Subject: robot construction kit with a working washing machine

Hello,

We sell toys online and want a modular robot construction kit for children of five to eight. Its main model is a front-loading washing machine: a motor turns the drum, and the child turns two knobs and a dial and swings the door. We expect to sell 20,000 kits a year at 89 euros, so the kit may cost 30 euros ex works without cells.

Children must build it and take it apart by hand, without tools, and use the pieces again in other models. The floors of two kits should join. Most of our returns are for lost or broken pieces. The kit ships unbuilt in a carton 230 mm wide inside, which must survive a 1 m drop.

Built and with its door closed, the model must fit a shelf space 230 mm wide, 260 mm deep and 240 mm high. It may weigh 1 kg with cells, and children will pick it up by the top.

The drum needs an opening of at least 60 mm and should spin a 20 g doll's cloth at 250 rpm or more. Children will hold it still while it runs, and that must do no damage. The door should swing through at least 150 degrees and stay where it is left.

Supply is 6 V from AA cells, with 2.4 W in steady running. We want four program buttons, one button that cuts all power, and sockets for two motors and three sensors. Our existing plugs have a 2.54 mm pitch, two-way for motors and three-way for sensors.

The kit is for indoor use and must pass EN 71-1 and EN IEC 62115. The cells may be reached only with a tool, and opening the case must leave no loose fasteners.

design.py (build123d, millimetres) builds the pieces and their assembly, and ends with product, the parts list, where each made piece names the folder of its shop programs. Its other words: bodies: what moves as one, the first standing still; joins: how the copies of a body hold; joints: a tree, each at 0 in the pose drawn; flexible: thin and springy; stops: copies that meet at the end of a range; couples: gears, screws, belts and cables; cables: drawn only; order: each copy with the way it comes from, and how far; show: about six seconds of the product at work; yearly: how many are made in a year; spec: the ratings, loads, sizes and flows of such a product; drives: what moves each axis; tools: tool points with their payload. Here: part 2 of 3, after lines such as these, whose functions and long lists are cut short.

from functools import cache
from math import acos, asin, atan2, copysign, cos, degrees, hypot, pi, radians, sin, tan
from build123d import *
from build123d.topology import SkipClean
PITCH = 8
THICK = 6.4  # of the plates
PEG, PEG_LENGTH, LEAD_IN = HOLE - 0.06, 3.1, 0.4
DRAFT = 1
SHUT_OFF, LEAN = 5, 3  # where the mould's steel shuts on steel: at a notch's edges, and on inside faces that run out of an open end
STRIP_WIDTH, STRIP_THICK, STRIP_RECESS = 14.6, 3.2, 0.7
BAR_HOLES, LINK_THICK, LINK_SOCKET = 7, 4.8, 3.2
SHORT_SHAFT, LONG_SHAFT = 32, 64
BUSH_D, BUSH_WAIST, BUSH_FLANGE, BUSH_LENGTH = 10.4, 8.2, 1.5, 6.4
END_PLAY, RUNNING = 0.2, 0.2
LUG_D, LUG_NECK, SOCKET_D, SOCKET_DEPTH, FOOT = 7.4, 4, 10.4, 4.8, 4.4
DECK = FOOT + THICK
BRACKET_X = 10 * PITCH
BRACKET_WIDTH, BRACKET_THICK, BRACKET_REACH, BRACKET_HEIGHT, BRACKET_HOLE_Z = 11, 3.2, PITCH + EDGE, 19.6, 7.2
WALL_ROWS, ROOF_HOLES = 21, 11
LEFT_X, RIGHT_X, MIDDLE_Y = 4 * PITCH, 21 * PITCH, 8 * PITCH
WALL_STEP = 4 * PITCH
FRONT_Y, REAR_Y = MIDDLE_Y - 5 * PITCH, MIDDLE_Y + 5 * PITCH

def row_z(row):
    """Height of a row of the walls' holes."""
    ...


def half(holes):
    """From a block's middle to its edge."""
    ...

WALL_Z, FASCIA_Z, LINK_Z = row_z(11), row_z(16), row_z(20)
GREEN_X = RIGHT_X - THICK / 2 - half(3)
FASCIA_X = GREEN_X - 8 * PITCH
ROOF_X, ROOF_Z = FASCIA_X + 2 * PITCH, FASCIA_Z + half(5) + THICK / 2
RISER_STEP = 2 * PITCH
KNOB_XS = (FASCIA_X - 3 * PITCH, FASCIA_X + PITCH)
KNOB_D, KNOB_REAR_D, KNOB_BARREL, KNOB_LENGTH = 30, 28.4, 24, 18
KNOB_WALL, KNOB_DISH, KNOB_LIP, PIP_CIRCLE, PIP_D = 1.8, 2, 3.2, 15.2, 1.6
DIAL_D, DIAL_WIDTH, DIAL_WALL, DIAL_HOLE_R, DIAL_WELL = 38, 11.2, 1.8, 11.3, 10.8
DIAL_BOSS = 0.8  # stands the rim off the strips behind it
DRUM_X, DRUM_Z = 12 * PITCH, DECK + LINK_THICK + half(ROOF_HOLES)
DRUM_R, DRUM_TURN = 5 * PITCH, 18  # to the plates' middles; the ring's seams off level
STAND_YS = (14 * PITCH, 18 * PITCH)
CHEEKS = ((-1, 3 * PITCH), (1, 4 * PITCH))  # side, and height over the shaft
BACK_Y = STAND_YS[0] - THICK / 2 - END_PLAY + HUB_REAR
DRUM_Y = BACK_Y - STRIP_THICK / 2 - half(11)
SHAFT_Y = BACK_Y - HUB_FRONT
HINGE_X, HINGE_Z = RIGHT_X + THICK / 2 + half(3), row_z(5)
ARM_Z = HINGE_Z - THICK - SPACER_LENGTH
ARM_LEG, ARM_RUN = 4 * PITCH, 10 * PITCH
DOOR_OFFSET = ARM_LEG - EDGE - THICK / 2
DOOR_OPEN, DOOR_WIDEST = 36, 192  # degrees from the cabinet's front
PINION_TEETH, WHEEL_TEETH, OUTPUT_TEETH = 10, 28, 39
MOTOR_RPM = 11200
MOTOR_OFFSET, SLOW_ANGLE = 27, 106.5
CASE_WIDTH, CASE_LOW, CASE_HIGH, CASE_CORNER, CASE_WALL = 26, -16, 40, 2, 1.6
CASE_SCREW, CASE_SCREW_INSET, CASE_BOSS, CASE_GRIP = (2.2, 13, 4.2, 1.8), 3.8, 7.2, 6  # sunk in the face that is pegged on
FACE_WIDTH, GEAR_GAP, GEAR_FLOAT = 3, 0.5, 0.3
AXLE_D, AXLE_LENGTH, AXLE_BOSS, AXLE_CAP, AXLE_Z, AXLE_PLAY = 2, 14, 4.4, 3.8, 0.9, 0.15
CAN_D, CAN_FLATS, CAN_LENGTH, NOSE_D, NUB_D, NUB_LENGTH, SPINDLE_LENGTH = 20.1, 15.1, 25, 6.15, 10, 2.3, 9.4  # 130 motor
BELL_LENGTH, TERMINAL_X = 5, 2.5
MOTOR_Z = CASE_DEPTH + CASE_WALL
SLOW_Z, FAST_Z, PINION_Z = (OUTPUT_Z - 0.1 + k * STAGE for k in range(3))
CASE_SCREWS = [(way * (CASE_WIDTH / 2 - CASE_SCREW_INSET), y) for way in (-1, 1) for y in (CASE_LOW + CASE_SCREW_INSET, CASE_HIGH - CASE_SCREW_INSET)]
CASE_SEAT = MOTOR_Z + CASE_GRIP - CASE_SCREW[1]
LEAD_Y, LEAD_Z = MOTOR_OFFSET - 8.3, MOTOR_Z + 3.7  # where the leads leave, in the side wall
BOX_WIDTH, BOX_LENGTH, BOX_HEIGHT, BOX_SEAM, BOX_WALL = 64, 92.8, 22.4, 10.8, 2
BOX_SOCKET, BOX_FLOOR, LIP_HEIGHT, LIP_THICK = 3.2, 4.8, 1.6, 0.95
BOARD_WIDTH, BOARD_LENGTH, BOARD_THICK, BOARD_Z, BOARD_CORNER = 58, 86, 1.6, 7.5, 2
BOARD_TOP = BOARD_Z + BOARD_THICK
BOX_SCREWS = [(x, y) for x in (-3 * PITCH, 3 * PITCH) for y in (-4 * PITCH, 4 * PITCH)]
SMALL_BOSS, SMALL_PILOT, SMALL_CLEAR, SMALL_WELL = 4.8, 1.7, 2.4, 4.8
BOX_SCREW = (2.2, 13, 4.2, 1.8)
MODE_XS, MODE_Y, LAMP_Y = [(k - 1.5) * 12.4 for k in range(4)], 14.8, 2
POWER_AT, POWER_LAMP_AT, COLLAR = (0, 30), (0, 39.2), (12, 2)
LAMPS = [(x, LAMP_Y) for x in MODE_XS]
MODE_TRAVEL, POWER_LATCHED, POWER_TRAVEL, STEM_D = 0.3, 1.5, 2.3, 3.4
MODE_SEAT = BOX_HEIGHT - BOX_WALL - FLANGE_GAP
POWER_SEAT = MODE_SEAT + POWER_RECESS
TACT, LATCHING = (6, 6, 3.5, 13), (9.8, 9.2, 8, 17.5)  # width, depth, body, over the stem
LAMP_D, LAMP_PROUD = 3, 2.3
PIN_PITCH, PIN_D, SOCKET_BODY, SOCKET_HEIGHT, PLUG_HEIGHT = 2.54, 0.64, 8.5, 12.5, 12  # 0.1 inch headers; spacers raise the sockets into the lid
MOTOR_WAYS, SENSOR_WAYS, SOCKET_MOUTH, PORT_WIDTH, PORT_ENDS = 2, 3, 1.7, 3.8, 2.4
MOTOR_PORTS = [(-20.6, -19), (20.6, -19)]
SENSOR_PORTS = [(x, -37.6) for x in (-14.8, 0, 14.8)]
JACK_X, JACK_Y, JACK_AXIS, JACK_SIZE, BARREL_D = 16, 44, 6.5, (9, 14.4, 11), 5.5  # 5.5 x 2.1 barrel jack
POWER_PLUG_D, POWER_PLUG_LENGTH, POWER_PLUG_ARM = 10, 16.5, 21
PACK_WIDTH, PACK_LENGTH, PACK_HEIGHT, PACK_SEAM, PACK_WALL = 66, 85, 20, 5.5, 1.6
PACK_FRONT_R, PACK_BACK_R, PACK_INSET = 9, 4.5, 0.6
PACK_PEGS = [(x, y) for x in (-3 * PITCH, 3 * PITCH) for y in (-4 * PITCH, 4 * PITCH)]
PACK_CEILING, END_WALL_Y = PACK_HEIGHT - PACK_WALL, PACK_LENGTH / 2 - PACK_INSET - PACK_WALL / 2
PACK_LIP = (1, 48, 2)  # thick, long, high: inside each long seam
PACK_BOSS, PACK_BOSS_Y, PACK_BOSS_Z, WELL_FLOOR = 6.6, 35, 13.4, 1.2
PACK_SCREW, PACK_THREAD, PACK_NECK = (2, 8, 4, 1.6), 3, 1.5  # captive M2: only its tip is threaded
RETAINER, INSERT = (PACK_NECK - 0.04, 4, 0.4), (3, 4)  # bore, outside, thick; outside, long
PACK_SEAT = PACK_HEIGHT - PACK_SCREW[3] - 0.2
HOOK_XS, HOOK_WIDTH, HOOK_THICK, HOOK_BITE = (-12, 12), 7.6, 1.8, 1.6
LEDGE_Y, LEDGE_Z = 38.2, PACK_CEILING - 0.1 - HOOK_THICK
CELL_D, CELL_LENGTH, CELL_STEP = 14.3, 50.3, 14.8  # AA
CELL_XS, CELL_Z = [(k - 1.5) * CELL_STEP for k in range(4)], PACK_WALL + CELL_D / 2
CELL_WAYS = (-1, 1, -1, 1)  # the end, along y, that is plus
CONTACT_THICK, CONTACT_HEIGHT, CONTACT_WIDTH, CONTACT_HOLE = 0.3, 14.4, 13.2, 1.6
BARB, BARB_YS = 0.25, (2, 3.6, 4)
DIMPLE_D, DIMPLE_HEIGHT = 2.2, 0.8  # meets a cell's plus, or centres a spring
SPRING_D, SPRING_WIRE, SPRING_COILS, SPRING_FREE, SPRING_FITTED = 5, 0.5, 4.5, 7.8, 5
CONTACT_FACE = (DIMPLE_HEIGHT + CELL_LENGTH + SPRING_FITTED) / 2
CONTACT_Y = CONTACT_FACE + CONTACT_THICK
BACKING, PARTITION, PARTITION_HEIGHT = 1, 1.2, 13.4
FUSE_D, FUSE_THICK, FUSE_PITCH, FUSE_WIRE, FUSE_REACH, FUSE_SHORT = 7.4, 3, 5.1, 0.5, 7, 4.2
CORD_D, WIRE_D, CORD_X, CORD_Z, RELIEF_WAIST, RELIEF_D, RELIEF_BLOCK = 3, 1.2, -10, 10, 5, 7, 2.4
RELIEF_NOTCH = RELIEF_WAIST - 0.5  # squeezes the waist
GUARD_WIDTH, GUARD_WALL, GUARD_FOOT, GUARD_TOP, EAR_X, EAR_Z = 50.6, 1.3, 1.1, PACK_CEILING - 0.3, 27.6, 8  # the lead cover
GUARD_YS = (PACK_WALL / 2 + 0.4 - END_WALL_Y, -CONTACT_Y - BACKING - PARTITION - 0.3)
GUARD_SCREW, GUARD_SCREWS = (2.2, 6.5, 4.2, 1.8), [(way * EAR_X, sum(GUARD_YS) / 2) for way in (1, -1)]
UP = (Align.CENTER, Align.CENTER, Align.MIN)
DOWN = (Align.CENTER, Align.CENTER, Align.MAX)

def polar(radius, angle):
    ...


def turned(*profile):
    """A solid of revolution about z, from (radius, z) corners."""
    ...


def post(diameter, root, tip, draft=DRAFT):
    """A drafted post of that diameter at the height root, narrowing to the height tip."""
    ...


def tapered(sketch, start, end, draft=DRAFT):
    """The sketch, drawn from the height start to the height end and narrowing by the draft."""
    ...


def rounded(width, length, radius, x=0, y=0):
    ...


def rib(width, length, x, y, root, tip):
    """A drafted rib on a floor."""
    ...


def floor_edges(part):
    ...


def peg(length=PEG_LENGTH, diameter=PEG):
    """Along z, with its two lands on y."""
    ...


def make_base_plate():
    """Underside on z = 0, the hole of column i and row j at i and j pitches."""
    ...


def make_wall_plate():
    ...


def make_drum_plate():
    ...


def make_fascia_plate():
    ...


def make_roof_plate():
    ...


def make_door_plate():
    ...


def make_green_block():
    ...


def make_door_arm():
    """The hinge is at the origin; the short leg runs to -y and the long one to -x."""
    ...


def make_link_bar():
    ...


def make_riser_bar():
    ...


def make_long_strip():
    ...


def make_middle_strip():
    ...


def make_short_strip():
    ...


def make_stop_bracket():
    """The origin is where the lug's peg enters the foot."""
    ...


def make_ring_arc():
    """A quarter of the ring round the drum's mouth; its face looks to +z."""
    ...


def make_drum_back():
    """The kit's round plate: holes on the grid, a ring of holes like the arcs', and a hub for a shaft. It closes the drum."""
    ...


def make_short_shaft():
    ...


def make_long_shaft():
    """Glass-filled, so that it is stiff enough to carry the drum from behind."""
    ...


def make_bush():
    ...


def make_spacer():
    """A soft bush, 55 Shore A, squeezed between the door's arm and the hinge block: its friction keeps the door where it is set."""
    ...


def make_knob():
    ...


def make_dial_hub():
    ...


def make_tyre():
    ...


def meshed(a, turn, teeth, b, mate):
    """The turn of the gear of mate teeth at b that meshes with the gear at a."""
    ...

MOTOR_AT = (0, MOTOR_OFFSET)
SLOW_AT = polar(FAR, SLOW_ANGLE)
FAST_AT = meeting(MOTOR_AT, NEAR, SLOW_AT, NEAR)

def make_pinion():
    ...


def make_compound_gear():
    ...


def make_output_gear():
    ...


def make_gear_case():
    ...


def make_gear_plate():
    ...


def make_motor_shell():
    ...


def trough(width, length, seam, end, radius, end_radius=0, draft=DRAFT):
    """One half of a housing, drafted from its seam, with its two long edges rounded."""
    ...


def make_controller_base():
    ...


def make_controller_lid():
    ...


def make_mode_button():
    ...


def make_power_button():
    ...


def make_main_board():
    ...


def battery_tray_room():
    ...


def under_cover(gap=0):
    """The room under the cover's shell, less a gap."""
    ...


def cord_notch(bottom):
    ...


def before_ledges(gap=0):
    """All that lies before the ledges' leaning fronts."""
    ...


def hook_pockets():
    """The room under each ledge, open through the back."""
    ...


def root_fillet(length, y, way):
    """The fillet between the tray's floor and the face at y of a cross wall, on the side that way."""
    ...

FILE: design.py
def make_battery_tray():
    wall_y, post_y = CONTACT_Y + BACKING + PARTITION / 2, CONTACT_FACE - 0.6
    lip, lip_length, lip_height = PACK_LIP
    with BuildPart() as part:
        add(trough(PACK_WIDTH, PACK_LENGTH, PACK_SEAM, 0, PACK_BACK_R))
        add(battery_tray_room(), mode=Mode.SUBTRACT)
        # the end walls and two lips stand inside the cover
        for way in (1, -1):
            y, x = way * END_WALL_Y, way * (PACK_WIDTH / 2 - PACK_WALL - 0.15 - lip / 2)
            add([rib(PACK_WIDTH - 3 * PACK_WALL - 3, PACK_WALL + 0.4, 0, y, PACK_WALL, PACK_SEAM),
                 Pos(0, y) * trough(PACK_WIDTH - PACK_WALL, PACK_WALL + 0.4, PACK_SEAM, 1, PACK_BACK_R - 1),
                 Pos(0, y) * trough(PACK_WIDTH, PACK_WALL + 0.2, PACK_SEAM, PACK_HEIGHT, PACK_WALL) & under_cover(0.1),
                 rib(lip + 0.5, lip_length + 0.2, x + way * 0.2, 0, 2, PACK_SEAM), rib(lip, lip_length, x, 0, PACK_SEAM, PACK_SEAM + lip_height)])
            add(root_fillet(PACK_WIDTH - 2 * PACK_BACK_R, y - way * (PACK_WALL / 2 + 0.18), -way))
        add(cord_notch(PACK_HEIGHT), mode=Mode.SUBTRACT)
        # two ledges take the cover's hooks
        add([rib(HOOK_WIDTH + 3.6, 2 * (END_WALL_Y - LEDGE_Y), x, LEDGE_Y, 1, PACK_CEILING - 0.1) - before_ledges() for x in HOOK_XS])
        add(hook_pockets(), mode=Mode.SUBTRACT)
        # each contact stands between ribs behind its dimples and posts before its edges, and its barbs bite into the dividers
        for way, dividers in ((1, (-2, 0, 2)), (-1, (-2, -1, 1, 2))):
            add(rib(4 * CELL_STEP + 0.8, PARTITION, 0, way * wall_y, 1, PARTITION_HEIGHT))
            add([rib(1.2, BACKING + 0.6, x + side * (DIMPLE_D / 2 + DIMPLE_HEIGHT), way * (CONTACT_Y + (BACKING + 0.6) / 2), 1, PARTITION_HEIGHT) for x in CELL_XS for side in (1, -1)])
            add([rib(3.6, 1.2, k * CELL_STEP, way * post_y, 1, PACK_SEAM + 1) for k in (-1, 0, 1)])
            add([rib(2.2, 1.2, side * (2 * CELL_STEP - 0.7), way * post_y, 1, PACK_SEAM + 1) for side in (1, -1)])
            add([rib(CELL_STEP - CONTACT_WIDTH - 2 * BARB + 0.16, wall_y - post_y, k * CELL_STEP, way * (wall_y + post_y) / 2, 1, PACK_SEAM + 0.5) for k in dividers])
        add([rib(1.2, CELL_LENGTH - 10, k * CELL_STEP, 0, 1, 6) for k in (-1, 0, 1)])
        # a rest for the fuse, and bosses for the cover's insert and the lead cover's screws
        add(rib(1.4, FUSE_D - 1, FUSE_AT[0], FUSE_AT[1] - 2, 1, FUSE_AT[2] - FUSE_THICK / 2))
        add([Pos(0, -PACK_BOSS_Y) * post(PACK_BOSS, PACK_WALL, PACK_BOSS_Z)] + [Pos(*at) * post(SMALL_BOSS, 1, EAR_Z) for at in GUARD_SCREWS])
        with Locations((0, -PACK_BOSS_Y)):
            add([post(INSERT[0], PACK_BOSS_Z, PACK_BOSS_Z - INSERT[1], 0), post(INSERT[0] - 0.3, PACK_BOSS_Z, PACK_WALL + 1, DRAFT / 2)], mode=Mode.SUBTRACT)
        add([Pos(*at) * post(SMALL_PILOT + 0.1, EAR_Z, PACK_WALL, DRAFT / 2) for at in GUARD_SCREWS], mode=Mode.SUBTRACT)
        add([Location((*at, 0), (180, 0, 0)) * peg() for at in PACK_PEGS])
    return part.part


def battery_cover_room():
    toe, stem_y = LEDGE_Z - 0.05, LEDGE_Y - 0.3
    with BuildPart() as hook:
        with BuildSketch(Plane.YZ.offset(-HOOK_WIDTH / 2)):
            Polygon((stem_y - HOOK_THICK - 0.1, PACK_CEILING), (stem_y - HOOK_THICK, toe - HOOK_THICK), (LEDGE_Y + HOOK_BITE - 0.05, toe - HOOK_THICK), (LEDGE_Y + HOOK_BITE, toe - 0.5),
                    (LEDGE_Y + HOOK_BITE - 0.6, toe - 0.05), (stem_y, toe), (stem_y, PACK_CEILING), align=None)
        extrude(amount=HOOK_WIDTH)
        add(rib(HOOK_WIDTH - 0.1, 4 * HOOK_THICK, 0, stem_y, PACK_CEILING, PACK_SEAM), mode=Mode.INTERSECT)
    with BuildPart() as part:
        add(under_cover())
        # two hooks slide under the tray's ledges at the far end
        add([Pos(x, 0) * hook.part for x in HOOK_XS], mode=Mode.SUBTRACT)
        # the screw's boss is hollow below the well, so that the loosened thread can rise clear of the insert
        with Locations((0, -PACK_BOSS_Y)):
            add(post(PACK_BOSS, PACK_CEILING, PACK_BOSS_Z), mode=Mode.SUBTRACT)
            add(post(RETAINER[1] + 0.3, PACK_BOSS_Z, PACK_SEAT - WELL_FLOOR))
        # two ribs keep the cells in their beds
        add([rib(3 * CELL_STEP + 4, 1, 0, way * CELL_LENGTH / 4, PACK_CEILING, CELL_Z + CELL_D / 2 + 0.3) for way in (1, -1)], mode=Mode.SUBTRACT)
    return part.part


def make_battery_cover():
    with BuildPart() as part:
        add(trough(PACK_WIDTH, PACK_LENGTH, PACK_SEAM, PACK_HEIGHT, PACK_FRONT_R))
        add(battery_cover_room(), mode=Mode.SUBTRACT)
        with Locations((0, -PACK_BOSS_Y)):
            add(post(PACK_SCREW[2] + 0.3, PACK_HEIGHT, PACK_SEAT), mode=Mode.SUBTRACT)
            Cylinder(PACK_SCREW[0] / 2 + 0.1, PACK_HEIGHT, align=UP, mode=Mode.SUBTRACT)
    return part.part


def lead_cover_room():
    under = GUARD_TOP - GUARD_WALL
    with BuildPart() as part:
        add(tapered(rounded(GUARD_WIDTH - 2 * GUARD_FOOT, 3 * PITCH, 1, 0, sum(GUARD_YS) / 2), EAR_Z, under, LEAN))
        # a rib holds the fuse on its rest, and a tongue shuts the strain relief in its notch
        add([rib(1.2, FUSE_D - 2, *FUSE_AT[:2], under, FUSE_AT[2] + FUSE_THICK / 2 + 0.05),
             rib(RELIEF_NOTCH - 0.2, PACK_WALL - 0.2, CORD_X, -END_WALL_Y, under, CORD_Z + RELIEF_NOTCH / 2)], mode=Mode.SUBTRACT)
    return part.part


def make_lead_cover():
    """Shuts in the fuse, the soldered leads and the cord's strain relief, and stays on when the cells are changed."""
    outer, inner = GUARD_YS
    under, middle, depth = GUARD_TOP - GUARD_WALL, (outer + inner) / 2, inner - outer
    with BuildPart() as part:
        add(rib(GUARD_WIDTH, depth, 0, middle, EAR_Z, GUARD_TOP))
        add(tapered(rounded(2 * EAR_X + SMALL_BOSS + 0.6, depth - 1, 1.5, 0, middle), EAR_Z, EAR_Z + GUARD_WALL))
        # its roof goes on over the contacts' top edges
        add(rib(GUARD_WIDTH - 2 * GUARD_WALL - 1, 0.5 - CONTACT_FACE - middle, 0, (middle - CONTACT_FACE + 0.5) / 2, under, GUARD_TOP))
        add([rib(RELIEF_NOTCH - 0.2, middle + END_WALL_Y + 0.7, CORD_X, (middle - END_WALL_Y - 0.7) / 2, under, GUARD_TOP),
             rib(RELIEF_NOTCH - 0.2, PACK_WALL - 0.2, CORD_X, -END_WALL_Y, under, CORD_Z + RELIEF_NOTCH / 2)])
        add(lead_cover_room(), mode=Mode.SUBTRACT)
        # a bay for the battery cover's boss
        add(tapered(rounded(PACK_BOSS + 0.6, 2 * PACK_BOSS, PACK_BOSS / 2, 0, -PACK_BOSS_Y - PACK_BOSS / 2 + 0.3), GUARD_TOP, under), mode=Mode.SUBTRACT)
        with Locations(*[(*at, EAR_Z) for at in GUARD_SCREWS]):
            Cylinder(SMALL_CLEAR / 2, GUARD_WALL, align=UP, mode=Mode.SUBTRACT)
    return part.part


def contact_width(cells):
    return CONTACT_WIDTH + (cells - 1) * CELL_STEP


def dimples(cells):
    return [((k - (cells - 1) / 2) * CELL_STEP, CELL_D / 2) for k in range(cells)]


def contact_holes(cells):
    """Pilot holes along the top edge; a lead is soldered into one."""
    return [(way * (contact_width(cells) / 2 - 1.8), CONTACT_HEIGHT - CONTACT_HOLE) for way in (1, -1)]


def barb(edge):
    """A barb's corners on the edge at that x, from the foot upward."""
    return list(zip((edge, edge + copysign(BARB, edge), edge), BARB_YS))


def contact(cells):
    """A plate of strip, its back on z = 0 and its foot on y = 0, with a dimple for each cell."""
    r, h = DIMPLE_D / 2, DIMPLE_HEIGHT
    dimple = turned((0, 0), (r + h, 0), (r, h), (0, h))
    with BuildPart() as part:
        with BuildSketch():
            Rectangle(contact_width(cells), CONTACT_HEIGHT, align=(Align.CENTER, Align.MIN))
            for way in (1, -1):
                Polygon(*barb(way * contact_width(cells) / 2)[::way], align=None)
            with Locations(*contact_holes(cells)):
                Circle(CONTACT_HOLE / 2, mode=Mode.SUBTRACT)
        extrude(amount=CONTACT_THICK)
        with Locations(*dimples(cells)):
            add(Pos(0, 0, CONTACT_THICK) * dimple)
            add(dimple, mode=Mode.SUBTRACT)
    return part.part


def make_bridge_contact():
    return contact(2)


def make_end_contact():
    return contact(1)


def make_cell_spring():
    with BuildPart() as part:
        Cylinder(SPRING_D / 2, SPRING_FITTED, align=UP)
        Cylinder(SPRING_D / 2 - SPRING_WIRE, SPRING_FITTED, align=UP, mode=Mode.SUBTRACT)
    return part.part


def cord_section():
    return Circle(CORD_D / 2)


def pair_section():
    return SlotOverall(2 * WIRE_D, WIRE_D)


def relief(lead):
    """Moulded on to its lead, with whose jacket it fuses. Its waist lies in a wall's notch, about z = 0, and the block behind the wall takes a pull."""
    waist, r, side = RELIEF_WAIST / 2, RELIEF_D / 2, PACK_WALL / 2 + 0.05
    with BuildPart() as part:
        add(turned((0, -side - RELIEF_BLOCK), (r, -side - RELIEF_BLOCK), (r, -side), (waist, -side), (waist, side), (r, side), (r - 0.1, side + 1.2), (waist - 0.2, side + 3.5), (0, side + 3.5)))
        extrude(lead, amount=RELIEF_D, both=True, mode=Mode.SUBTRACT)
    return part.part


def make_strain_relief():
    return relief(cord_section())


def make_lead_grommet():
    return relief(pair_section())


# Bought parts

def motor_section():
    with BuildSketch() as sketch:
        Circle(CAN_D / 2)
        Rectangle(CAN_D, CAN_FLATS, mode=Mode.INTERSECT)
    return sketch.sketch


def make_motor():
    """The steel can, its face on z = 0."""
    with BuildPart() as part:
        extrude(motor_section(), amount=BELL_LENGTH - CAN_LENGTH)
        Cylinder(NOSE_D / 2, CASE_WALL, align=UP)
        Cylinder(AXLE_D / 2 + 0.02, 2 * CAN_LENGTH, mode=Mode.SUBTRACT)
    return part.part


def make_motor_end_bell():
    """The nylon moulding that closes the can and carries the brushes, the terminals and the rear bearing."""
    with BuildPart() as part:
        extrude(Pos(0, 0, -CAN_LENGTH) * motor_section(), amount=BELL_LENGTH)
        with Locations((0, 0, -CAN_LENGTH)):
            Cylinder(NUB_D / 2, NUB_LENGTH, align=DOWN)
        fillet(floor_edges(part), 0.6)
        with Locations(*[(x, CAN_FLATS / 2, 3 - CAN_LENGTH) for x in (-TERMINAL_X, TERMINAL_X)]):
            Box(1.6, 1.6, 3)  # terminals
        Cylinder(AXLE_D / 2 + 0.02, CAN_LENGTH + GEAR_FLOAT, align=DOWN, mode=Mode.SUBTRACT)
    return part.part


def make_motor_spindle():
    with BuildPart() as part:
        with Locations((0, 0, SPINDLE_LENGTH)):
            Cylinder(AXLE_D / 2, CAN_LENGTH + SPINDLE_LENGTH - 0.1, align=DOWN)
    return part.part


def make_axle():
    r = AXLE_D / 2
    return turned((0, 0), (r - 0.2, 0), (r, 0.2), (r, AXLE_LENGTH - 0.2), (r - 0.2, AXLE_LENGTH), (0, AXLE_LENGTH))


def tapping_screw(d, length, head, height):
    with BuildPart() as part:
        add(turned((0, -length), (0.2, -length), (d / 2, 0.8 * d - length), (d / 2, 0), (head / 2, 0), (head / 2, 0.6 * height), (head / 3, height), (0, height)))
        with Locations((0, 0, height)):
            Box(d, d / 4, height, mode=Mode.SUBTRACT)
            Box(d / 4, d, height, mode=Mode.SUBTRACT)
    return part.part


def make_cover_screw():
    d, length, head, height = PACK_SCREW
    r, neck = d / 2, PACK_NECK / 2
    with BuildPart() as part:
        add(turned((0, -length), (neck, -length), (r, 0.25 - length), (r, PACK_THREAD - length), (neck, PACK_THREAD - length), (neck, 0),
                   (head / 2, 0), (head / 2, 0.6 * height), (head / 3, height), (0, height)))
        with Locations((0, 0, height)):
            Box(d, d / 4, height, mode=Mode.SUBTRACT)
            Box(d / 4, d, height, mode=Mode.SUBTRACT)
    return part.part


def ring(bore, outside, length):
    """A washer or an insert, from z = 0 downward."""
    return turned((bore / 2, -length), (outside / 2, -length), (outside / 2, 0), (bore / 2, 0))


def make_cell():
    r, shoulder = CELL_D / 2, CELL_LENGTH - 1.2
    return turned((0, 0), (r - 0.4, 0), (r, 0.5), (r, shoulder - 0.5), (r - 0.4, shoulder), (2.55, shoulder), (2.55, CELL_LENGTH), (0, CELL_LENGTH))


def make_cell_fuse():
    """A radial resettable fuse, legs to +y. The long leg hooks into a contact's far hole and is soldered along its top edge."""
    x, lap_y, lap = FUSE_PITCH / 2, FUSE_REACH - FUSE_WIRE / 2 + 0.02, 2 * contact_holes(1)[0][0]
    with BuildPart() as part:
        Cylinder(FUSE_D / 2, FUSE_THICK)
        fillet(part.edges().filter_by(GeomType.CIRCLE), 1)
        with Locations((-x, 0, 0)):
            Cylinder(FUSE_WIRE / 2, FUSE_SHORT, rotation=(-90, 0, 0), align=UP)
        with BuildLine() as leg:
            FilletPolyline((x, 0), (x, lap_y), (x - lap, lap_y), (x - lap, FUSE_REACH + CONTACT_THICK + 0.3), radius=0.6 * FUSE_WIRE)
        with BuildSketch(Plane.XZ):
            with Locations((x, 0)):
                Circle(FUSE_WIRE / 2)
        sweep(path=leg.line)
    return part.part


def switch_body(size, travel):
    width, depth, height, _ = size
    with BuildPart() as part:
        Box(width, depth, height, align=UP)
        add(turned((0, height - 1.6 - travel), (2.35, height - 1.6 - travel), (2.35, height - 0.6), (STEM_D / 2 + 0.1, height - 0.6), (STEM_D / 2 + 0.1, height), (0, height)), mode=Mode.SUBTRACT)
    return part.part


def switch_stem(size):
    height, top = size[2:]
    return turned((0, height - 1.6), (2.25, height - 1.6), (2.25, height - 0.6), (STEM_D / 2, height - 0.6), (STEM_D / 2, top), (0, top))


def make_lamp():
    """A 3 mm LED on a spacer, standing on the board."""
    top, flange = BOX_HEIGHT + LAMP_PROUD - BOARD_TOP, BOX_HEIGHT - BOX_WALL - 0.2 - BOARD_TOP
    with BuildPart() as part:
        Cylinder(1.9, flange, align=UP)
        Cylinder(LAMP_D / 2, top, align=UP)
        fillet(part.edges().group_by(Axis.Z)[-1], LAMP_D / 2 - 0.1)
    return part.part


def socket(ways):
    """A pin socket on its spacer, with a square funnel for each pin."""
    spacer = SOCKET_HEIGHT - SOCKET_BODY
    with BuildSketch() as funnel:
        Rectangle(SOCKET_MOUTH, SOCKET_MOUTH)
    with BuildPart() as part:
        Box(ways * PIN_PITCH, PIN_PITCH, spacer, align=UP)
        with Locations((0, 0, spacer)):
            Box(ways * PIN_PITCH + 0.5, PIN_PITCH, SOCKET_BODY, align=UP)
        with Locations((0, 0, SOCKET_HEIGHT)):
            with GridLocations(PIN_PITCH, 0, ways, 1):
                add(tapered(funnel.sketch, 0, -0.8, 30), mode=Mode.SUBTRACT)
                Cylinder(PIN_D / 2 - 0.01, 6.5, align=DOWN, mode=Mode.SUBTRACT)
    return part.part


def make_motor_plug():
    with BuildPart() as part:
        Box(2 * PIN_PITCH, PIN_PITCH, PLUG_HEIGHT, align=UP)
        with GridLocations(PIN_PITCH, 0, 2, 1):
            Cylinder(PIN_D / 2, 6, align=DOWN)
        with Locations((0, 0, PLUG_HEIGHT)):
            with GridLocations(PIN_PITCH, 0, 2, 1):
                Box(1.7, 1.7, 2, align=DOWN, mode=Mode.SUBTRACT)
    return part.part


def make_power_jack():
    """Its mouth is on y = 0."""
    with BuildPart() as part:
        Box(*JACK_SIZE, align=(Align.CENTER, Align.MAX, Align.MIN))
        with Locations((0, 0, JACK_AXIS)):
            Cylinder(BARREL_D / 2 - 0.01, 20, rotation=(90, 0, 0), mode=Mode.SUBTRACT)
    return part.part


def make_power_plug():
    """The barrel points to -y from y = 0, and the cord leaves downward."""
    r = POWER_PLUG_D / 2
    with BuildPart() as part:
        add(Rot(-90, 0, 0) * turned((0, -11), (BARREL_D / 2, -11), (BARREL_D / 2, 0), (r, 0), (r, POWER_PLUG_LENGTH), (0, POWER_PLUG_LENGTH)))
        fillet(part.edges().filter_by(GeomType.CIRCLE).group_by(Axis.Y)[-1], 2)
        add(Pos(0, POWER_PLUG_LENGTH - 6) * turned((0, 0), (3.8, 0), (3.6, -11), (2.9, -11), (2.4, -POWER_PLUG_ARM), (0, -POWER_PLUG_ARM)))
        # grooves make its tail limber
        with Locations(*[(0, POWER_PLUG_LENGTH - 6, z - POWER_PLUG_ARM) for z in (2.5, 5, 7.5)]):
            add(ring(4.2, POWER_PLUG_D, 0.9), mode=Mode.SUBTRACT)
    return part.part


# Places

def frame(origin, x_dir, z_dir):
    return Plane(origin, x_dir=x_dir, z_dir=z_dir).location


def facing(x, y, z, turn=0):
    """Upright, with z toward the front."""
    return frame((x, y, z), (1, 0, 0), (0, -1, 0)) * Rot(0, 0, turn)


def drum_plate_at(k):
    """Plates at the ring's seams turn their two end pegs to the front, the others their one."""
    return DRUM * Rot(0, 0, 45 * k) * frame((DRUM_R, 0, 0), (0, 0, 1 if k % 2 else -1), (-1 if k % 2 else 1, 0, 0))


def contact_at(x, way):
    return PACK * frame((x, way * CONTACT_Y, PACK_WALL), (way, 0, 0), (0, -way, 0))


def cell_at(x, way):
    """Its minus end, with its plus toward that way."""
    return PACK * Location((x, way * (SPRING_FITTED - CONTACT_FACE), CELL_Z), (-way * 90, 0, 0))


def spot(place, x, y, z):
    return [round(v, 2) for v in (place * Pos(x, y, z)).position]


def way_of(place, x, y, z):
    return [round(v, 4) for v in (place * Pos(x, y, z)).position - place.position]


WALL_XS, LINK_STAND = (LEFT_X, RIGHT_X), (THICK + LINK_THICK) / 2
PANEL_FRONT, PANEL_BACK = FRONT_Y - THICK / 2 - END_PLAY / 2, FRONT_Y + THICK / 2 + END_PLAY / 2
DIAL_Y = PANEL_FRONT - BUSH_LENGTH - DIAL_BOSS
DRUM = facing(DRUM_X, DRUM_Y, DRUM_Z, DRUM_TURN)
UNIT = frame((DRUM_X, STAND_YS[1] + THICK / 2, DRUM_Z), (-1, 0, 0), (0, 1, 0))
DOOR = Location((HINGE_X, FRONT_Y, ARM_Z), DOOR_OPEN)
LEAF = DOOR * facing(-ARM_RUN, -DOOR_OFFSET, 0)
BOX = Pos(ROOF_X, MIDDLE_Y, ROOF_Z + 1.5 * THICK)
PACK = frame((LEFT_X - THICK / 2, MIDDLE_Y, row_z(13)), (0, -1, 0), (-1, 0, 0))
OUTPUT_TURN = -DRUM_TURN
SLOW_TURN = meshed((0, 0), OUTPUT_TURN, OUTPUT_TEETH, SLOW_AT, PINION_TEETH)
FAST_TURN = meshed(SLOW_AT, SLOW_TURN, WHEEL_TEETH, FAST_AT, PINION_TEETH)
PINION_TURN = meshed(FAST_AT, FAST_TURN, WHEEL_TEETH, MOTOR_AT, PINION_TEETH)
MOTOR = UNIT * Location((*MOTOR_AT, MOTOR_Z), (180, 0, 0))
LEAD_HOLE_X, LEAD_HOLE_Z = contact_holes(1)[0][0], PACK_WALL + contact_holes(1)[0][1]
FUSE_AT = (CELL_XS[0] + LEAD_HOLE_X - FUSE_PITCH / 2, -CONTACT_Y - FUSE_REACH, LEAD_HOLE_Z - (CONTACT_HOLE - FUSE_WIRE) / 2 + 0.02)
MODES = [BOX * Pos(x, MODE_Y) for x in MODE_XS]
POWER = BOX * Pos(*POWER_AT)
ON_BOARD = Pos(0, 0, BOARD_TOP)

if __name__ == "__main__":
    wall_plate, drum_plate, fascia_plate, green_block = make_wall_plate(), make_drum_plate(), make_fascia_plate(), make_green_block()
    long_strip, middle_strip, link_bar, riser_bar = make_long_strip(), make_middle_strip(), make_link_bar(), make_riser_bar()
    ring_arc, roof_plate, knob, short_shaft, bush = make_ring_arc(), make_roof_plate(), make_knob(), make_short_shaft(), make_bush()
    compound_gear, axle, mode_button, lamp, cell = make_compound_gear(), make_axle(), make_mode_button(), make_lamp(), make_cell()
    bridge_contact, end_contact, motor_socket, sensor_socket = make_bridge_contact(), make_end_contact(), socket(MOTOR_WAYS), socket(SENSOR_WAYS)
    case_screw, box_screw, guard_screw, cell_spring = tapping_screw(*CASE_SCREW), tapping_screw(*BOX_SCREW), tapping_screw(*GUARD_SCREW), make_cell_spring()
    tact_switch, tact_stem = switch_body(TACT, MODE_TRAVEL), switch_stem(TACT)
    assembly = Compound(children=[
        Pos(0, 0, FOOT) * make_base_plate(),  # Base plate-1
        Pos(BRACKET_X, 0, FOOT) * make_stop_bracket(),  # Stop bracket-1
        *[frame((x, MIDDLE_Y + k * WALL_STEP, WALL_Z), (0, 0, 1), (way, 0, 0)) * wall_plate for x, way in zip(WALL_XS, (-1, 1)) for k in (-1, 0, 1)],  # Wall plate
        *[facing(x, MIDDLE_Y - half(11) - STRIP_THICK / 2, WALL_Z, 90) * long_strip for x in WALL_XS],  # Long strip
        *[Location((x, MIDDLE_Y, WALL_Z + half(WALL_ROWS) + STRIP_THICK / 2), 90) * middle_strip for x in WALL_XS],  # Middle strip
        facing(ROOF_X, MIDDLE_Y - half(ROOF_HOLES) - STRIP_THICK / 2, ROOF_Z) * middle_strip,  # Middle strip-3
        *[facing(FASCIA_X, y, FASCIA_Z) * fascia_plate for y in (FRONT_Y, REAR_Y)],  # Fascia plate
        *[facing(GREEN_X, y, FASCIA_Z) * green_block for y in (FRONT_Y, REAR_Y)],  # Green block
        Pos(HINGE_X, FRONT_Y + 2 * PITCH, HINGE_Z) * green_block,  # Green block-3
        Pos(ROOF_X, MIDDLE_Y, ROOF_Z) * roof_plate,  # Roof plate-1
        frame((RIGHT_X - LINK_STAND, MIDDLE_Y, LINK_Z), (0, 1, 0), (-1, 0, 0)) * link_bar,  # Link bar-1
        *[Pos(ROOF_X, MIDDLE_Y + way * RISER_STEP / 2, ROOF_Z + THICK) * riser_bar for way in (-1, 1)],  # Riser bar
        *[facing(x, PANEL_FRONT, FASCIA_Z) * knob for x in KNOB_XS],  # Knob
        *[facing(x, PANEL_FRONT - KNOB_LENGTH + KNOB_DISH + SHORT_SHAFT, FASCIA_Z, 30) * short_shaft for x in KNOB_XS],  # Short shaft
        *[facing(x, PANEL_BACK + BUSH_LENGTH, FASCIA_Z, 30) * bush for x in KNOB_XS],  # Bush
        facing(GREEN_X, DIAL_Y, FASCIA_Z) * make_dial_hub(),  # Dial hub-1
        facing(GREEN_X, DIAL_Y - DIAL_WIDTH / 2, FASCIA_Z) * make_tyre(),  # Tyre-1
        facing(GREEN_X, DIAL_Y - DIAL_WIDTH - 0.4 + SHORT_SHAFT, FASCIA_Z, 90) * short_shaft,  # Short shaft-3
        *[facing(GREEN_X, y, FASCIA_Z, 90) * bush for y in (PANEL_BACK + BUSH_LENGTH, PANEL_FRONT, DIAL_Y - DIAL_WIDTH + BUSH_LENGTH)],  # Bush
        DOOR * make_door_arm(),  # Door arm-1
        LEAF * make_door_plate(),  # Door plate-1
        *[LEAF * Location((0, way * (half(5) + STRIP_THICK / 2), 0), (90, 0, 0)) * middle_strip for way in (1, -1)],  # Middle strip
        LEAF * frame((-half(11) - STRIP_THICK / 2, 0, 0), (0, 1, 0), (1, 0, 0)) * make_short_strip(),  # Short strip-1
        *[LEAF * Pos(0, way * 2 * PITCH, LINK_STAND) * link_bar for way in (1, -1)],  # Link bar
        *[frame((LEFT_X + LINK_STAND, y, FASCIA_Z), (0, 0, 1), (1, 0, 0)) * link_bar for y in (FRONT_Y, REAR_Y)],  # Link bar
        DOOR * Pos(0, 0, -THICK / 2 - BUSH_LENGTH) * short_shaft,  # Short shaft-4
        DOOR * Pos(0, 0, THICK / 2) * make_spacer(),  # Spacer-1
        *[DOOR * Pos(0, 0, z) * bush for z in (-THICK / 2 - BUSH_LENGTH, HINGE_Z - ARM_Z + THICK / 2)],  # Bush
        *[drum_plate_at(k) * drum_plate for k in range(8)],  # Drum plate
        *[DRUM * Location((0, 0, half(11) + THICK / 2), 90 * k) * ring_arc for k in range(4)],  # Ring arc
        DRUM * Pos(0, 0, DRUM_Y - BACK_Y) * make_drum_back(),  # Drum back-1
        DRUM * Location((0, 0, DRUM_Y - SHAFT_Y), (180, 0, 0)) * make_long_shaft(),  # Long shaft-1
        *[facing(DRUM_X, y, DRUM_Z) * roof_plate for y in STAND_YS],  # Roof plate
        *[Pos(DRUM_X, y, DECK + LINK_THICK / 2) * link_bar for y in STAND_YS],  # Link bar
        *[frame((DRUM_X + way * (half(ROOF_HOLES) + THICK / 2), sum(STAND_YS) / 2, DRUM_Z + up), (0, 0, 1), (way, 0, 0)) * green_block for way, up in CHEEKS],  # Green block
        facing(DRUM_X, STAND_YS[0] + THICK / 2 + END_PLAY + BUSH_LENGTH, DRUM_Z, DRUM_TURN) * bush,  # Bush-8
        UNIT * make_gear_case(),  # Gear case-1
        UNIT * make_gear_plate(),  # Gear plate-1
        UNIT * make_motor_shell(),  # Motor shell-1
        UNIT * Rot(0, 0, OUTPUT_TURN) * make_output_gear(),  # Output gear-1
        *[UNIT * Location((*at, z), turn) * compound_gear for at, z, turn in ((SLOW_AT, SLOW_Z, SLOW_TURN), (FAST_AT, FAST_Z, FAST_TURN))],  # Compound gear
        *[UNIT * Pos(*at, AXLE_Z) * axle for at in (SLOW_AT, FAST_AT)],  # Axle
        UNIT * Location((*MOTOR_AT, PINION_Z + 0.1), PINION_TURN) * make_pinion(),  # Pinion-1
        MOTOR * make_motor(),  # Motor-1
        MOTOR * make_motor_end_bell(),  # Motor end bell-1
        MOTOR * make_motor_spindle(),  # Motor spindle-1

        UNIT * frame(((CASE_WALL - CASE_WIDTH) / 2, LEAD_Y, LEAD_Z), (0, 0, 1), (-1, 0, 0)) * make_lead_grommet(),  # Lead grommet-1
        *[UNIT * Location((*at, CASE_SEAT), (180, 0, 0)) * case_screw for at in CASE_SCREWS],  # Case screw
        BOX * make_controller_base(),  # Controller base-1
        BOX * make_controller_lid(),  # Controller lid-1
        BOX * Pos(0, 0, BOARD_Z) * make_main_board(),  # Main board-1
        *[BOX * Location((*at, BOX_SOCKET), (180, 0, 0)) * box_screw for at in BOX_SCREWS],  # Controller screw
        *[place * ON_BOARD * tact_switch for place in MODES],  # Mode switch
        *[place * ON_BOARD * tact_stem for place in MODES],  # Mode switch stem
        *[place * Pos(0, 0, MODE_SEAT) * mode_button for place in MODES],  # Mode button
        POWER * ON_BOARD * switch_body(LATCHING, POWER_TRAVEL),  # Power switch-1
        POWER * ON_BOARD * switch_stem(LATCHING),  # Power switch stem-1
        POWER * Pos(0, 0, POWER_SEAT) * make_power_button(),  # Power button-1
        *[BOX * Pos(*at, BOARD_TOP) * lamp for at in LAMPS],  # Mode lamp
        BOX * Pos(*POWER_LAMP_AT, BOARD_TOP) * lamp,  # Power lamp-1
        *[BOX * Location((*at, BOARD_TOP), 90) * motor_socket for at in MOTOR_PORTS],  # Motor socket
        *[BOX * Pos(*at, BOARD_TOP) * sensor_socket for at in SENSOR_PORTS],  # Sensor socket
        BOX * Pos(JACK_X, JACK_Y, BOARD_TOP) * make_power_jack(),  # Power jack-1
        BOX * Pos(JACK_X, BOX_LENGTH / 2, BOARD_TOP + JACK_AXIS) * make_power_plug(),  # Power plug-1
        BOX * Location((*MOTOR_PORTS[1], BOARD_TOP + SOCKET_HEIGHT), 90) * make_motor_plug(),  # Motor plug-1
        PACK * make_battery_tray(),  # Battery tray-1
        PACK * make_battery_cover(),  # Battery cover-1
        PACK * Pos(0, -PACK_BOSS_Y, PACK_SEAT) * make_cover_screw(),  # Cover screw-1
        PACK * Pos(0, -PACK_BOSS_Y, PACK_SEAT - WELL_FLOOR) * ring(*RETAINER),  # Screw retainer-1
        PACK * Pos(0, -PACK_BOSS_Y, PACK_BOSS_Z) * ring(PACK_SCREW[0], *INSERT),  # Cover insert-1
        PACK * make_lead_cover(),  # Lead cover-1
        *[PACK * Pos(*at, EAR_Z + GUARD_WALL) * guard_screw for at in GUARD_SCREWS],  # Lead cover screw
        *[cell_at(x, way) * cell for x, way in zip(CELL_XS, CELL_WAYS)],  # Cell
        *[cell_at(x, way) * Pos(0, 0, -SPRING_FITTED) * cell_spring for x, way in zip(CELL_XS, CELL_WAYS)],  # Cell spring
        *[contact_at(x, way) * bridge_contact for x, way in ((-CELL_STEP, 1), (0, -1), (CELL_STEP, 1))],  # Bridge contact
        *[contact_at(x, -1) * end_contact for x in (CELL_XS[0], CELL_XS[-1])],  # End contact
        PACK * Pos(*FUSE_AT) * make_cell_fuse(),  # Cell fuse-1
        PACK * Location((CORD_X, -END_WALL_Y, CORD_Z), (90, 0, 0)) * make_strain_relief(),  # Strain relief-1
    ])

GREY, SILVER, DARK, PALE, WHITE, BLACK = "#a4a5a7 plastic", "#b2b4b6 plastic", "#55585a plastic", "#c9cbce plastic", "#f1eef1 plastic", "#262626 plastic"
TEAL, GREEN, BLUE, RED, LIME, ORANGE = "#35b5a5 plastic", "#4fb040 plastic", "#2b82d4 plastic", "#dc3b35 plastic", "#cfdc5a plastic", "#e8622c plastic"
MOTOR_NAME = "brushed DC motor 130, 3.5 to 6 V, 11200 rpm, 8.3 mN m and 2 A stalled"
TACT_NAME, LATCHING_NAME = "tactile switch 6 x 6 x 13, 1.6 N, 50 mA", "latching push switch PVA1, 17.5 high, 0.1 A"


def made(name, finish, material="ABS", **more):
    return {name: {"folder": name.lower().replace(" ", "_"), "material": material, "finish": finish, **more}}


def bought(name, sold_as, finish, material, grams):
    return {name: {"bought": sold_as, "finish": finish, "material": material, "grams": grams}}


def screw(name, size):
    return {name: {"bought": f"TAPPING {size[0]}x{size[1]}"}}


def copies(name, *numbers):
    return [f"{name}-{n}" for n in numbers]


def joined(one, others, how="press"):
    return [[one, other, how] for other in others]


def put(names, way=None, travel=20):
    """One step for each of the copies."""
    return [{"put": [name], **({"from": list(way), "travel": travel} if way else {})} for name in ([names] if isinstance(names, str) else names)]


def group(name, *steps):
    return [{"group": name, "steps": sum(steps, [])}]


def meshing_in(name, along, aside):
    """A plate whose edge pegs mesh with its neighbour's: it comes in from the side, then its end pegs are pressed home."""
    return [{"put": [name], "path": [[(PEG_LENGTH + 0.15) * v for v in along], [20 * v for v in aside]]}]


def hinge(name, at, axis, **more):
    return {"name": name, "type": "hinge", "on": "frame", "moves": name, "at": list(at), "axis": list(axis), **more}


def push_button(name, place, travel):
    return {"name": name, "type": "slide", "on": "frame", "moves": name, "at": spot(place, 0, 0, BOX_HEIGHT), "axis": [0, 0, -1], "range": [0, travel]}


def cable(d, colour, points):
    return {"d": d, "finish": f"{colour} rubber", "through": [["frame", [round(v, 2) for v in p]] for p in points]}


def motor_lead(side):
    """One core of the coiled twin lead: out of its plug, through its coil beside the controller, over the roof and down to its terminal."""
    x, y = MOTOR_PORTS[1]
    top = BOARD_TOP + SOCKET_HEIGHT + PLUG_HEIGHT
    way = (Vector(COIL_END) - Vector(COIL_START)).normalized()
    coil = Plane(Vector(COIL_START) + way * side * (WIRE_D / 2 + 0.05), x_dir=Vector(0, 0, 1) - way * way.Z, z_dir=way)
    lead = (Vector(COIL_END) - Vector(COIL_START)).length / COIL_TURNS
    over = [(x, y + side * PIN_PITCH / 2, z) for z in (top - 2, top)] + [(x + 0.5 + side * 0.2, y + 2.4 + side * 0.9, top + 2.4 - side * 0.6), (x + 3.6 + side * 0.8, y + 10, top + 2.6)]
    over += [tuple(coil.from_local_coords((*polar(COIL_R, -60 * k), lead * k / 6))) for k in range(6 * COIL_TURNS + 1)]
    over += [(u + side * 0.8, v, w) for u, v, w in ((41, 40, 17), (40, 47, 7), (36, 55, -3), (30, 64, -13))]
    z, x, y = LEAD_Z + side * WIRE_D / 2, -side * TERMINAL_X, MOTOR_OFFSET - CAN_FLATS / 2 - 0.8
    down = [(-32 - side * 0.7, 80, -8 + side * 0.4), (-33 - side * 0.5, 52, 10 + side * 0.6), (-31, LEAD_Y + 12, z), (-25, LEAD_Y + 1.5, z), (-18, LEAD_Y, z), (-13, LEAD_Y, z), (-9, LEAD_Y, z),
            (x / 2 - 4, LEAD_Y, z + 1.2), (x - 0.6, LEAD_Y, z + 5), (x, y, z + 10), (x, y, MOTOR_Z + CAN_LENGTH - 4.5)]
    return [spot(BOX, *p) for p in over] + [spot(UNIT, *p) for p in down]


def pack_lead(*points):
    """From the cord's end inside the battery case to where it is soldered."""
    return [spot(PACK, *p) for p in (CORD_END, *points)]


COIL_START, COIL_END, COIL_R, COIL_TURNS = (23, -3, 31), (42, 32, 17), 3.5, 7  # of the motor's lead, about the controller
CORD_END = (CORD_X, PACK_WALL / 2 + RELIEF_BLOCK + 0.6 - END_WALL_Y, CORD_Z)
FUSE_LEG = (FUSE_AT[0] - FUSE_PITCH / 2, FUSE_AT[1] + FUSE_SHORT - 0.4, FUSE_AT[2])
MINUS_HOLE = (CELL_XS[-1] - LEAD_HOLE_X, -CONTACT_Y, LEAD_HOLE_Z)
CORD_PLUG = (JACK_X, BOX_LENGTH / 2 + POWER_PLUG_LENGTH - 6, BOARD_TOP + JACK_AXIS - POWER_PLUG_ARM)
CORD_LOOP = [(18.6, 77, 57), (21, 82.5, 46), (22.5, 90.5, 36.5), (20.5, 101.5, 29), (16, 118.5, 23), (9.5, 136, 20.5), (7, 147, 20.8), (10.5, 154, 24.5),
             (18.5, 154.5, 32), (26.5, 152, 42.5), (33.5, 148, 53.5), (37.5, 143, 68), (38.5, 138, 88), (42, 133, 108), (60, 128, 123), (90, 124, 131), (113, 122, 143)]
RATIO = (WHEEL_TEETH / PINION_TEETH) ** 2 * OUTPUT_TEETH / PINION_TEETH
# The door is for play and seals nothing: it comes to rest on the bracket, and the soft spacer keeps it there
STOP = (BRACKET_X + BRACKET_WIDTH / 2 - 0.6 - HINGE_X, -BRACKET_REACH + 0.1 - FRONT_Y)
DOOR_SHUT = round(degrees(atan2(-STOP[1], -STOP[0]) - asin((DOOR_OFFSET - STRIP_WIDTH / 2) / hypot(*STOP))) - DOOR_OPEN, 1)
X, Y, Z, LEFTWARD, FORWARD, BELOW = (1, 0, 0), (0, 1, 0), (0, 0, 1), (-1, 0, 0), (0, -1, 0), (0, 0, -1)
DOOR_OUT, DOOR_END = way_of(DOOR, 0, -1, 0), way_of(DOOR, -1, 0, 0)
FOUR = (1, 2, 3, 4)
SPRUNG = copies("Bridge contact", 1, 2, 3) + ["End contact-2"]
BOARD_PARTS = copies("Mode lamp", *FOUR) + copies("Motor socket", 1, 2) + copies("Sensor socket", 1, 2, 3) + ["Power lamp-1", "Power jack-1"]

product = {
    "name": "Construction kit, built as the washing machine",
    "yearly": 20000,
    "pieces": {
        **made("Base plate", GREY), **made("Stop bracket", BLUE), **made("Wall plate", TEAL), **made("Drum plate", TEAL),
        **made("Long strip", WHITE), **made("Middle strip", WHITE), **made("Short strip", WHITE),
        **made("Fascia plate", DARK), **made("Roof plate", DARK), **made("Green block", GREEN),
        **made("Link bar", TEAL), **made("Riser bar", TEAL), **made("Door plate", RED), **made("Door arm", BLUE),
        **made("Ring arc", WHITE), **made("Drum back", TEAL), **made("Knob", PALE), **made("Dial hub", PALE), **made("Tyre", "black rubber", "TPE"),
        **made("Short shaft", BLACK, "acetal (POM)"), **made("Long shaft", BLACK, "PBT-GF30"), **made("Bush", WHITE), **made("Spacer", "black rubber", "TPE"),
        **made("Gear case", BLACK, "PA6"), **made("Gear plate", BLACK, "PA6"), **made("Motor shell", BLACK),
        **made("Pinion", WHITE, "acetal (POM)"), **made("Compound gear", WHITE, "PA6"), **made("Output gear", WHITE, "acetal (POM)"),
        **made("Controller base", WHITE), **made("Controller lid", WHITE), **made("Mode button", LIME), **made("Power button", LIME),
        **made("Main board", "green plastic", "FR4"), **made("Battery tray", SILVER), **made("Battery cover", SILVER), **made("Lead cover", SILVER),
        **made("Bridge contact", "nickel", "steel DC01"), **made("End contact", "nickel", "steel DC01"), **made("Cell spring", "nickel", "spring steel"),
        **made("Strain relief", "black rubber", "TPE"), **made("Lead grommet", "black rubber", "TPE"),
        **bought("Cell fuse", "resettable fuse (PTC), radial, 30 V, 0.9 A hold, 1.8 A trip", "#d9b23a plastic", "PVC", 0.3),
        **bought("Motor", MOTOR_NAME, "zinc steel", "steel", 15.5), **bought("Motor end bell", MOTOR_NAME, ORANGE, "PA6", 1.5), **bought("Motor spindle", MOTOR_NAME, "steel", "steel", 1),
        **bought("Mode switch", TACT_NAME, BLACK, "PA6", 0.3), **bought("Mode switch stem", TACT_NAME, BLACK, "PA6", 0.1),
        **bought("Power switch", LATCHING_NAME, BLACK, "PA6", 1), **bought("Power switch stem", LATCHING_NAME, WHITE, "PA6", 0.2),
        **bought("Mode lamp", "LED 3 mm green 20 mA, on a spacer", "#3fae78 plastic", "PC", 0.2), **bought("Power lamp", "LED 3 mm red 20 mA, on a spacer", "#b01e28 plastic", "PC", 0.2),
        **bought("Motor socket", f"elevated pin socket 1 x {MOTOR_WAYS}, 2.54 mm, {SOCKET_HEIGHT} high, 3 A", BLACK, "PBT-GF30", 0.3),
        **bought("Sensor socket", f"elevated pin socket 1 x {SENSOR_WAYS}, 2.54 mm, {SOCKET_HEIGHT} high, 3 A", BLACK, "PBT-GF30", 0.4),
        **bought("Motor plug", "crimp plug 1 x 2, 2.54 mm, 3 A", BLACK, "PA6", 0.4),
        **bought("Power jack", "barrel jack PJ-102AH, 5.5 x 2.1, 5 A", BLACK, "PBT-GF30", 1.5), **bought("Power plug", "right-angle barrel plug 5.5 x 2.1, 3 A", BLACK, "PVC", 4),
        "Axle": {"bought": f"ISO2338 {AXLE_D}x{AXLE_LENGTH}"}, "Cell": {"bought": "CELL AA", "grams": 23},
        **screw("Case screw", CASE_SCREW), **screw("Controller screw", BOX_SCREW), **screw("Lead cover screw", GUARD_SCREW),
        "Cover screw": {"bought": f"captive pan-head screw M{PACK_SCREW[0]} x {PACK_SCREW[1]}, reduced shank", "finish": "zinc steel", "material": "steel", "grams": 0.25,
                        "threads": [{"male": True, "d": PACK_SCREW[0], "pitch": 0.4, "from": [0, 0, PACK_THREAD - PACK_SCREW[1]], "to": [0, 0, -PACK_SCREW[1]]}]},
        "Screw retainer": {"bought": f"push-on retaining washer for captive screws M{PACK_SCREW[0]}", "finish": WHITE, "material": "PA6", "grams": 0.01, "flexible": True},
        "Cover insert": {"bought": f"INSERT M{PACK_SCREW[0]}x{INSERT[1]}"},
    },
    "bodies": {
        "frame": ["Base plate-1"],
        "drum": copies("Drum plate", *range(1, 9)) + copies("Ring arc", *FOUR) + ["Drum back-1", "Long shaft-1", "Bush-8", "Output gear-1"],
        "slow gear": ["Compound gear-1"], "fast gear": ["Compound gear-2"], "rotor": ["Motor spindle-1", "Pinion-1"],
        "left knob": ["Knob-1", "Short shaft-1", "Bush-1"], "right knob": ["Knob-2", "Short shaft-2", "Bush-2"],
        "dial": ["Dial hub-1", "Tyre-1", "Short shaft-3", *copies("Bush", 3, 4, 5)],
        "door": ["Door arm-1", "Door plate-1", "Short strip-1", "Short shaft-4", "Spacer-1", *copies("Middle strip", 4, 5), *copies("Link bar", 2, 3), *copies("Bush", 6, 7)],
        "power": ["Power button-1", "Power switch stem-1"],
        **{f"mode {n}": [f"Mode button-{n}", f"Mode switch stem-{n}"] for n in FOUR},
    },
    "joins": [
        *joined("Base plate-1", ["Stop bracket-1", *copies("Wall plate", *range(1, 7)), *copies("Link bar", 6, 7)]),
        *joined("Roof plate-2", ["Link bar-6", *copies("Green block", 4, 5)]), *joined("Roof plate-3", ["Link bar-7", *copies("Green block", 4, 5)]),
        *joined("Middle strip-1", copies("Wall plate", 1, 2, 3)), *joined("Middle strip-2", copies("Wall plate", 4, 5, 6)),
        *joined("Wall plate-1", ["Long strip-1", "Link bar-4", "Battery tray-1"]), *joined("Wall plate-3", ["Link bar-5", "Battery tray-1"]),
        *joined("Link bar-4", ["Fascia plate-1"]), *joined("Link bar-5", ["Fascia plate-2"]),
        *joined("Wall plate-4", ["Long strip-2", "Green block-1", "Green block-3"]), *joined("Wall plate-5", ["Green block-3"]), *joined("Wall plate-6", ["Green block-2"]),
        *joined("Link bar-1", copies("Wall plate", 4, 5, 6)),
        *joined("Roof plate-1", ["Middle strip-3", *copies("Fascia plate", 1, 2), *copies("Green block", 1, 2), *copies("Riser bar", 1, 2)]),
        *joined("Controller base-1", copies("Riser bar", 1, 2)),
        *joined("Short shaft-1", ["Knob-1", "Bush-1"]), *joined("Short shaft-2", ["Knob-2", "Bush-2"]),
        # The tyre is stretched over the hub's bead
        *joined("Short shaft-3", ["Dial hub-1", *copies("Bush", 3, 4, 5)]), *joined("Dial hub-1", ["Tyre-1"]),
        *joined("Short shaft-4", ["Door arm-1", "Spacer-1", *copies("Bush", 6, 7)]),
        *joined("Door plate-1", ["Door arm-1", "Short strip-1", *copies("Middle strip", 4, 5), *copies("Link bar", 2, 3)]),
        *joined("Drum back-1", ["Long shaft-1", *copies("Drum plate", *range(1, 9))]), *joined("Long shaft-1", ["Bush-8", "Output gear-1"]),
        *[join for n in FOUR for join in joined(f"Ring arc-{n}", copies("Drum plate", 2 * n - 1, 2 * n, 2 * n % 8 + 1))],
        *joined("Gear case-1", ["Roof plate-3", *copies("Axle", 1, 2)]), *joined("Motor spindle-1", ["Pinion-1"]),
        # The legs of switches, lamps, sockets and jack go through the board and aren't drawn
        *joined("Main board-1", [*BOARD_PARTS, *copies("Mode switch", *FOUR), "Power switch-1"], "solder"),
        *[[f"Mode button-{n}", f"Mode switch stem-{n}", "press"] for n in FOUR], ["Power button-1", "Power switch stem-1", "press"],
        # Spring contacts in the socket and the jack hold the plugs
        ["Motor plug-1", "Motor socket-2", "press"], ["Power plug-1", "Power jack-1", "press"],
        *joined("Battery tray-1", [*copies("Bridge contact", 1, 2, 3), *copies("End contact", 1, 2), "Cover insert-1"]),
        ["Cover screw-1", "Screw retainer-1", "press"], ["End contact-1", "Cell fuse-1", "solder"], *[[plate, f"Cell spring-{n}", "solder"] for n, plate in zip(FOUR, SPRUNG)],
    ],
    "joints": [
        hinge("drum", (DRUM_X, STAND_YS[0], DRUM_Z), Y),
        hinge("slow gear", spot(UNIT, *SLOW_AT, SLOW_Z), Y), hinge("fast gear", spot(UNIT, *FAST_AT, FAST_Z), Y), hinge("rotor", spot(UNIT, *MOTOR_AT, MOTOR_Z), Y),
        hinge("left knob", (KNOB_XS[0], FRONT_Y, FASCIA_Z), Y), hinge("right knob", (KNOB_XS[1], FRONT_Y, FASCIA_Z), Y), hinge("dial", (GREEN_X, FRONT_Y, FASCIA_Z), Y),
        hinge("door", (HINGE_X, FRONT_Y, HINGE_Z), Z, range=[DOOR_SHUT, DOOR_WIDEST - DOOR_OPEN], holds_by=["Spacer-1", "Green block-3"]),
        # The power button latches part way down and lets go at the next full push
        push_button("power", POWER, POWER_TRAVEL), *[push_button(f"mode {n}", place, MODE_TRAVEL) for n, place in zip(FOUR, MODES)],
    ],
    "stops": [{"joint": "door", "at": DOOR_SHUT, "between": ["Middle strip-5", "Stop bracket-1"]},
              {"joint": "door", "at": DOOR_WIDEST - DOOR_OPEN, "between": ["Door arm-1", "Wall plate-5"]}],
    "couples": [
        {"follows": "slow gear", "drive": "drum", "ratio": -OUTPUT_TEETH / PINION_TEETH, "between": ["Compound gear-1", "Output gear-1"]},
        {"follows": "fast gear", "drive": "slow gear", "ratio": -WHEEL_TEETH / PINION_TEETH, "between": ["Compound gear-2", "Compound gear-1"]},
        {"follows": "rotor", "drive": "fast gear", "ratio": -WHEEL_TEETH / PINION_TEETH, "between": ["Pinion-1", "Compound gear-2"]},
    ],
    # 30.6 to 1 at 80%: 366 rpm free and 0.1 N m an ampere, of which 0.1 A only runs the motor. The unit alone stalls at 0.2 N m on a stiff 6 V;
    # on this board it gives 0.03 N m at the lasting 0.4 A and 0.09 N m at the starting limit of 1 A.
    "drives": [{"joint": "drum", "by": ["Motor-1", "Motor spindle-1"], "rated": 0.03, "peak": 0.09, "speed": round(6 * MOTOR_RPM / RATIO), "brake": False}],
    "tools": [{"on": "Drum back-1", "at": [DRUM_X, DRUM_Y, DRUM_Z - DRUM_R + THICK], "payload_kg": 0.02}],
    # Rails. 6 V, 0.4 A lasting and 1 A peak: four AA cells, the end contacts, the cell fuse, the black cord, jack J1, fuse F1, and the
    #   transistors Q1 (wrong polarity) and Q2, which the power button opens to stop everything. 3.3 V, 50 mA: regulator U1.
    # Drum motor: H-bridge A, four MOSFETs of 4 A or more and two level shifters (Q3 to Q8); right motor socket, red and black lead. Bridge B: left socket, free.
    # A held drum would draw 1.8 A, which transistors, tracks, sockets and leads bear. U2 reads each bridge's sense resistor and pulses it down to a mean of 1 A
    #   for the first second of a start and 0.5 A after that, and turns off a motor that stays at the limit for two seconds; the two resettable fuses stand behind it.
    # Mode buttons and lamps, and the three free sensor sockets: pins of the ATmega48PA (U2), on the board.
    # The black cord's two cores are one cable, and the motor's lead is coiled only beside the controller
    "cables": [
        cable(CORD_D, "black", [spot(PACK, *CORD_END), *[spot(PACK, CORD_X, -PACK_LENGTH / 2 - out, CORD_Z) for out in (0, 3, 5)], *CORD_LOOP, spot(BOX, *CORD_PLUG[:2], CORD_PLUG[2] - 8), spot(BOX, *CORD_PLUG)]),
        cable(WIRE_D, "red", pack_lead((-11.5, -35, 9), (-16, -32.8, 8), (-20.5, -32.2, 9), (*FUSE_LEG[:2], 11.5), FUSE_LEG)),
        cable(WIRE_D, "black", pack_lead((-8, -34, 10.5), (-3.5, -31.4, 11.5), (0, -31.2, 11.8), (3.5, -31.4, 12), (9, -34, 13), (14, -35, 14), (MINUS_HOLE[0], -32.5, LEAD_HOLE_Z), MINUS_HOLE)),
        cable(WIRE_D, "red", motor_lead(-1)), cable(WIRE_D, "black", motor_lead(1)),
    ],
    "order": [
        *put("Base plate-1"), *put("Stop bracket-1", BELOW, 30), *put(copies("Link bar", 6, 7), Z),
        *group("drum unit",
               put("Drum back-1"), put("Drum plate-1", FORWARD),
               *[meshing_in(f"Drum plate-{k + 1}", FORWARD, way_of(DRUM, *polar(1, 45 * k), 0)) for k in range(1, 8)],
               put(copies("Ring arc", *FOUR), FORWARD),
               put(["Long shaft-1", "Roof plate-2", "Bush-8", "Roof plate-3"], Y, 55), put("Green block-4", LEFTWARD), put("Green block-5", X),
               group("motor unit",
                     put("Gear case-1"), put([*copies("Axle", 1, 2), "Output gear-1", *copies("Compound gear", 1, 2)], Y),
                     group("motor plate", put("Gear plate-1"), [{"put": ["Motor-1", "Motor end bell-1", "Motor spindle-1"], "from": Y, "travel": 20}], put("Pinion-1", FORWARD)),
                     put("@motor plate", Y), put(["Lead grommet-1", "Motor shell-1"], Y, 35), put(copies("Case screw", *FOUR), FORWARD, 30)),
               put("@motor unit", Y)),
        *put("@drum unit", Z, 30),
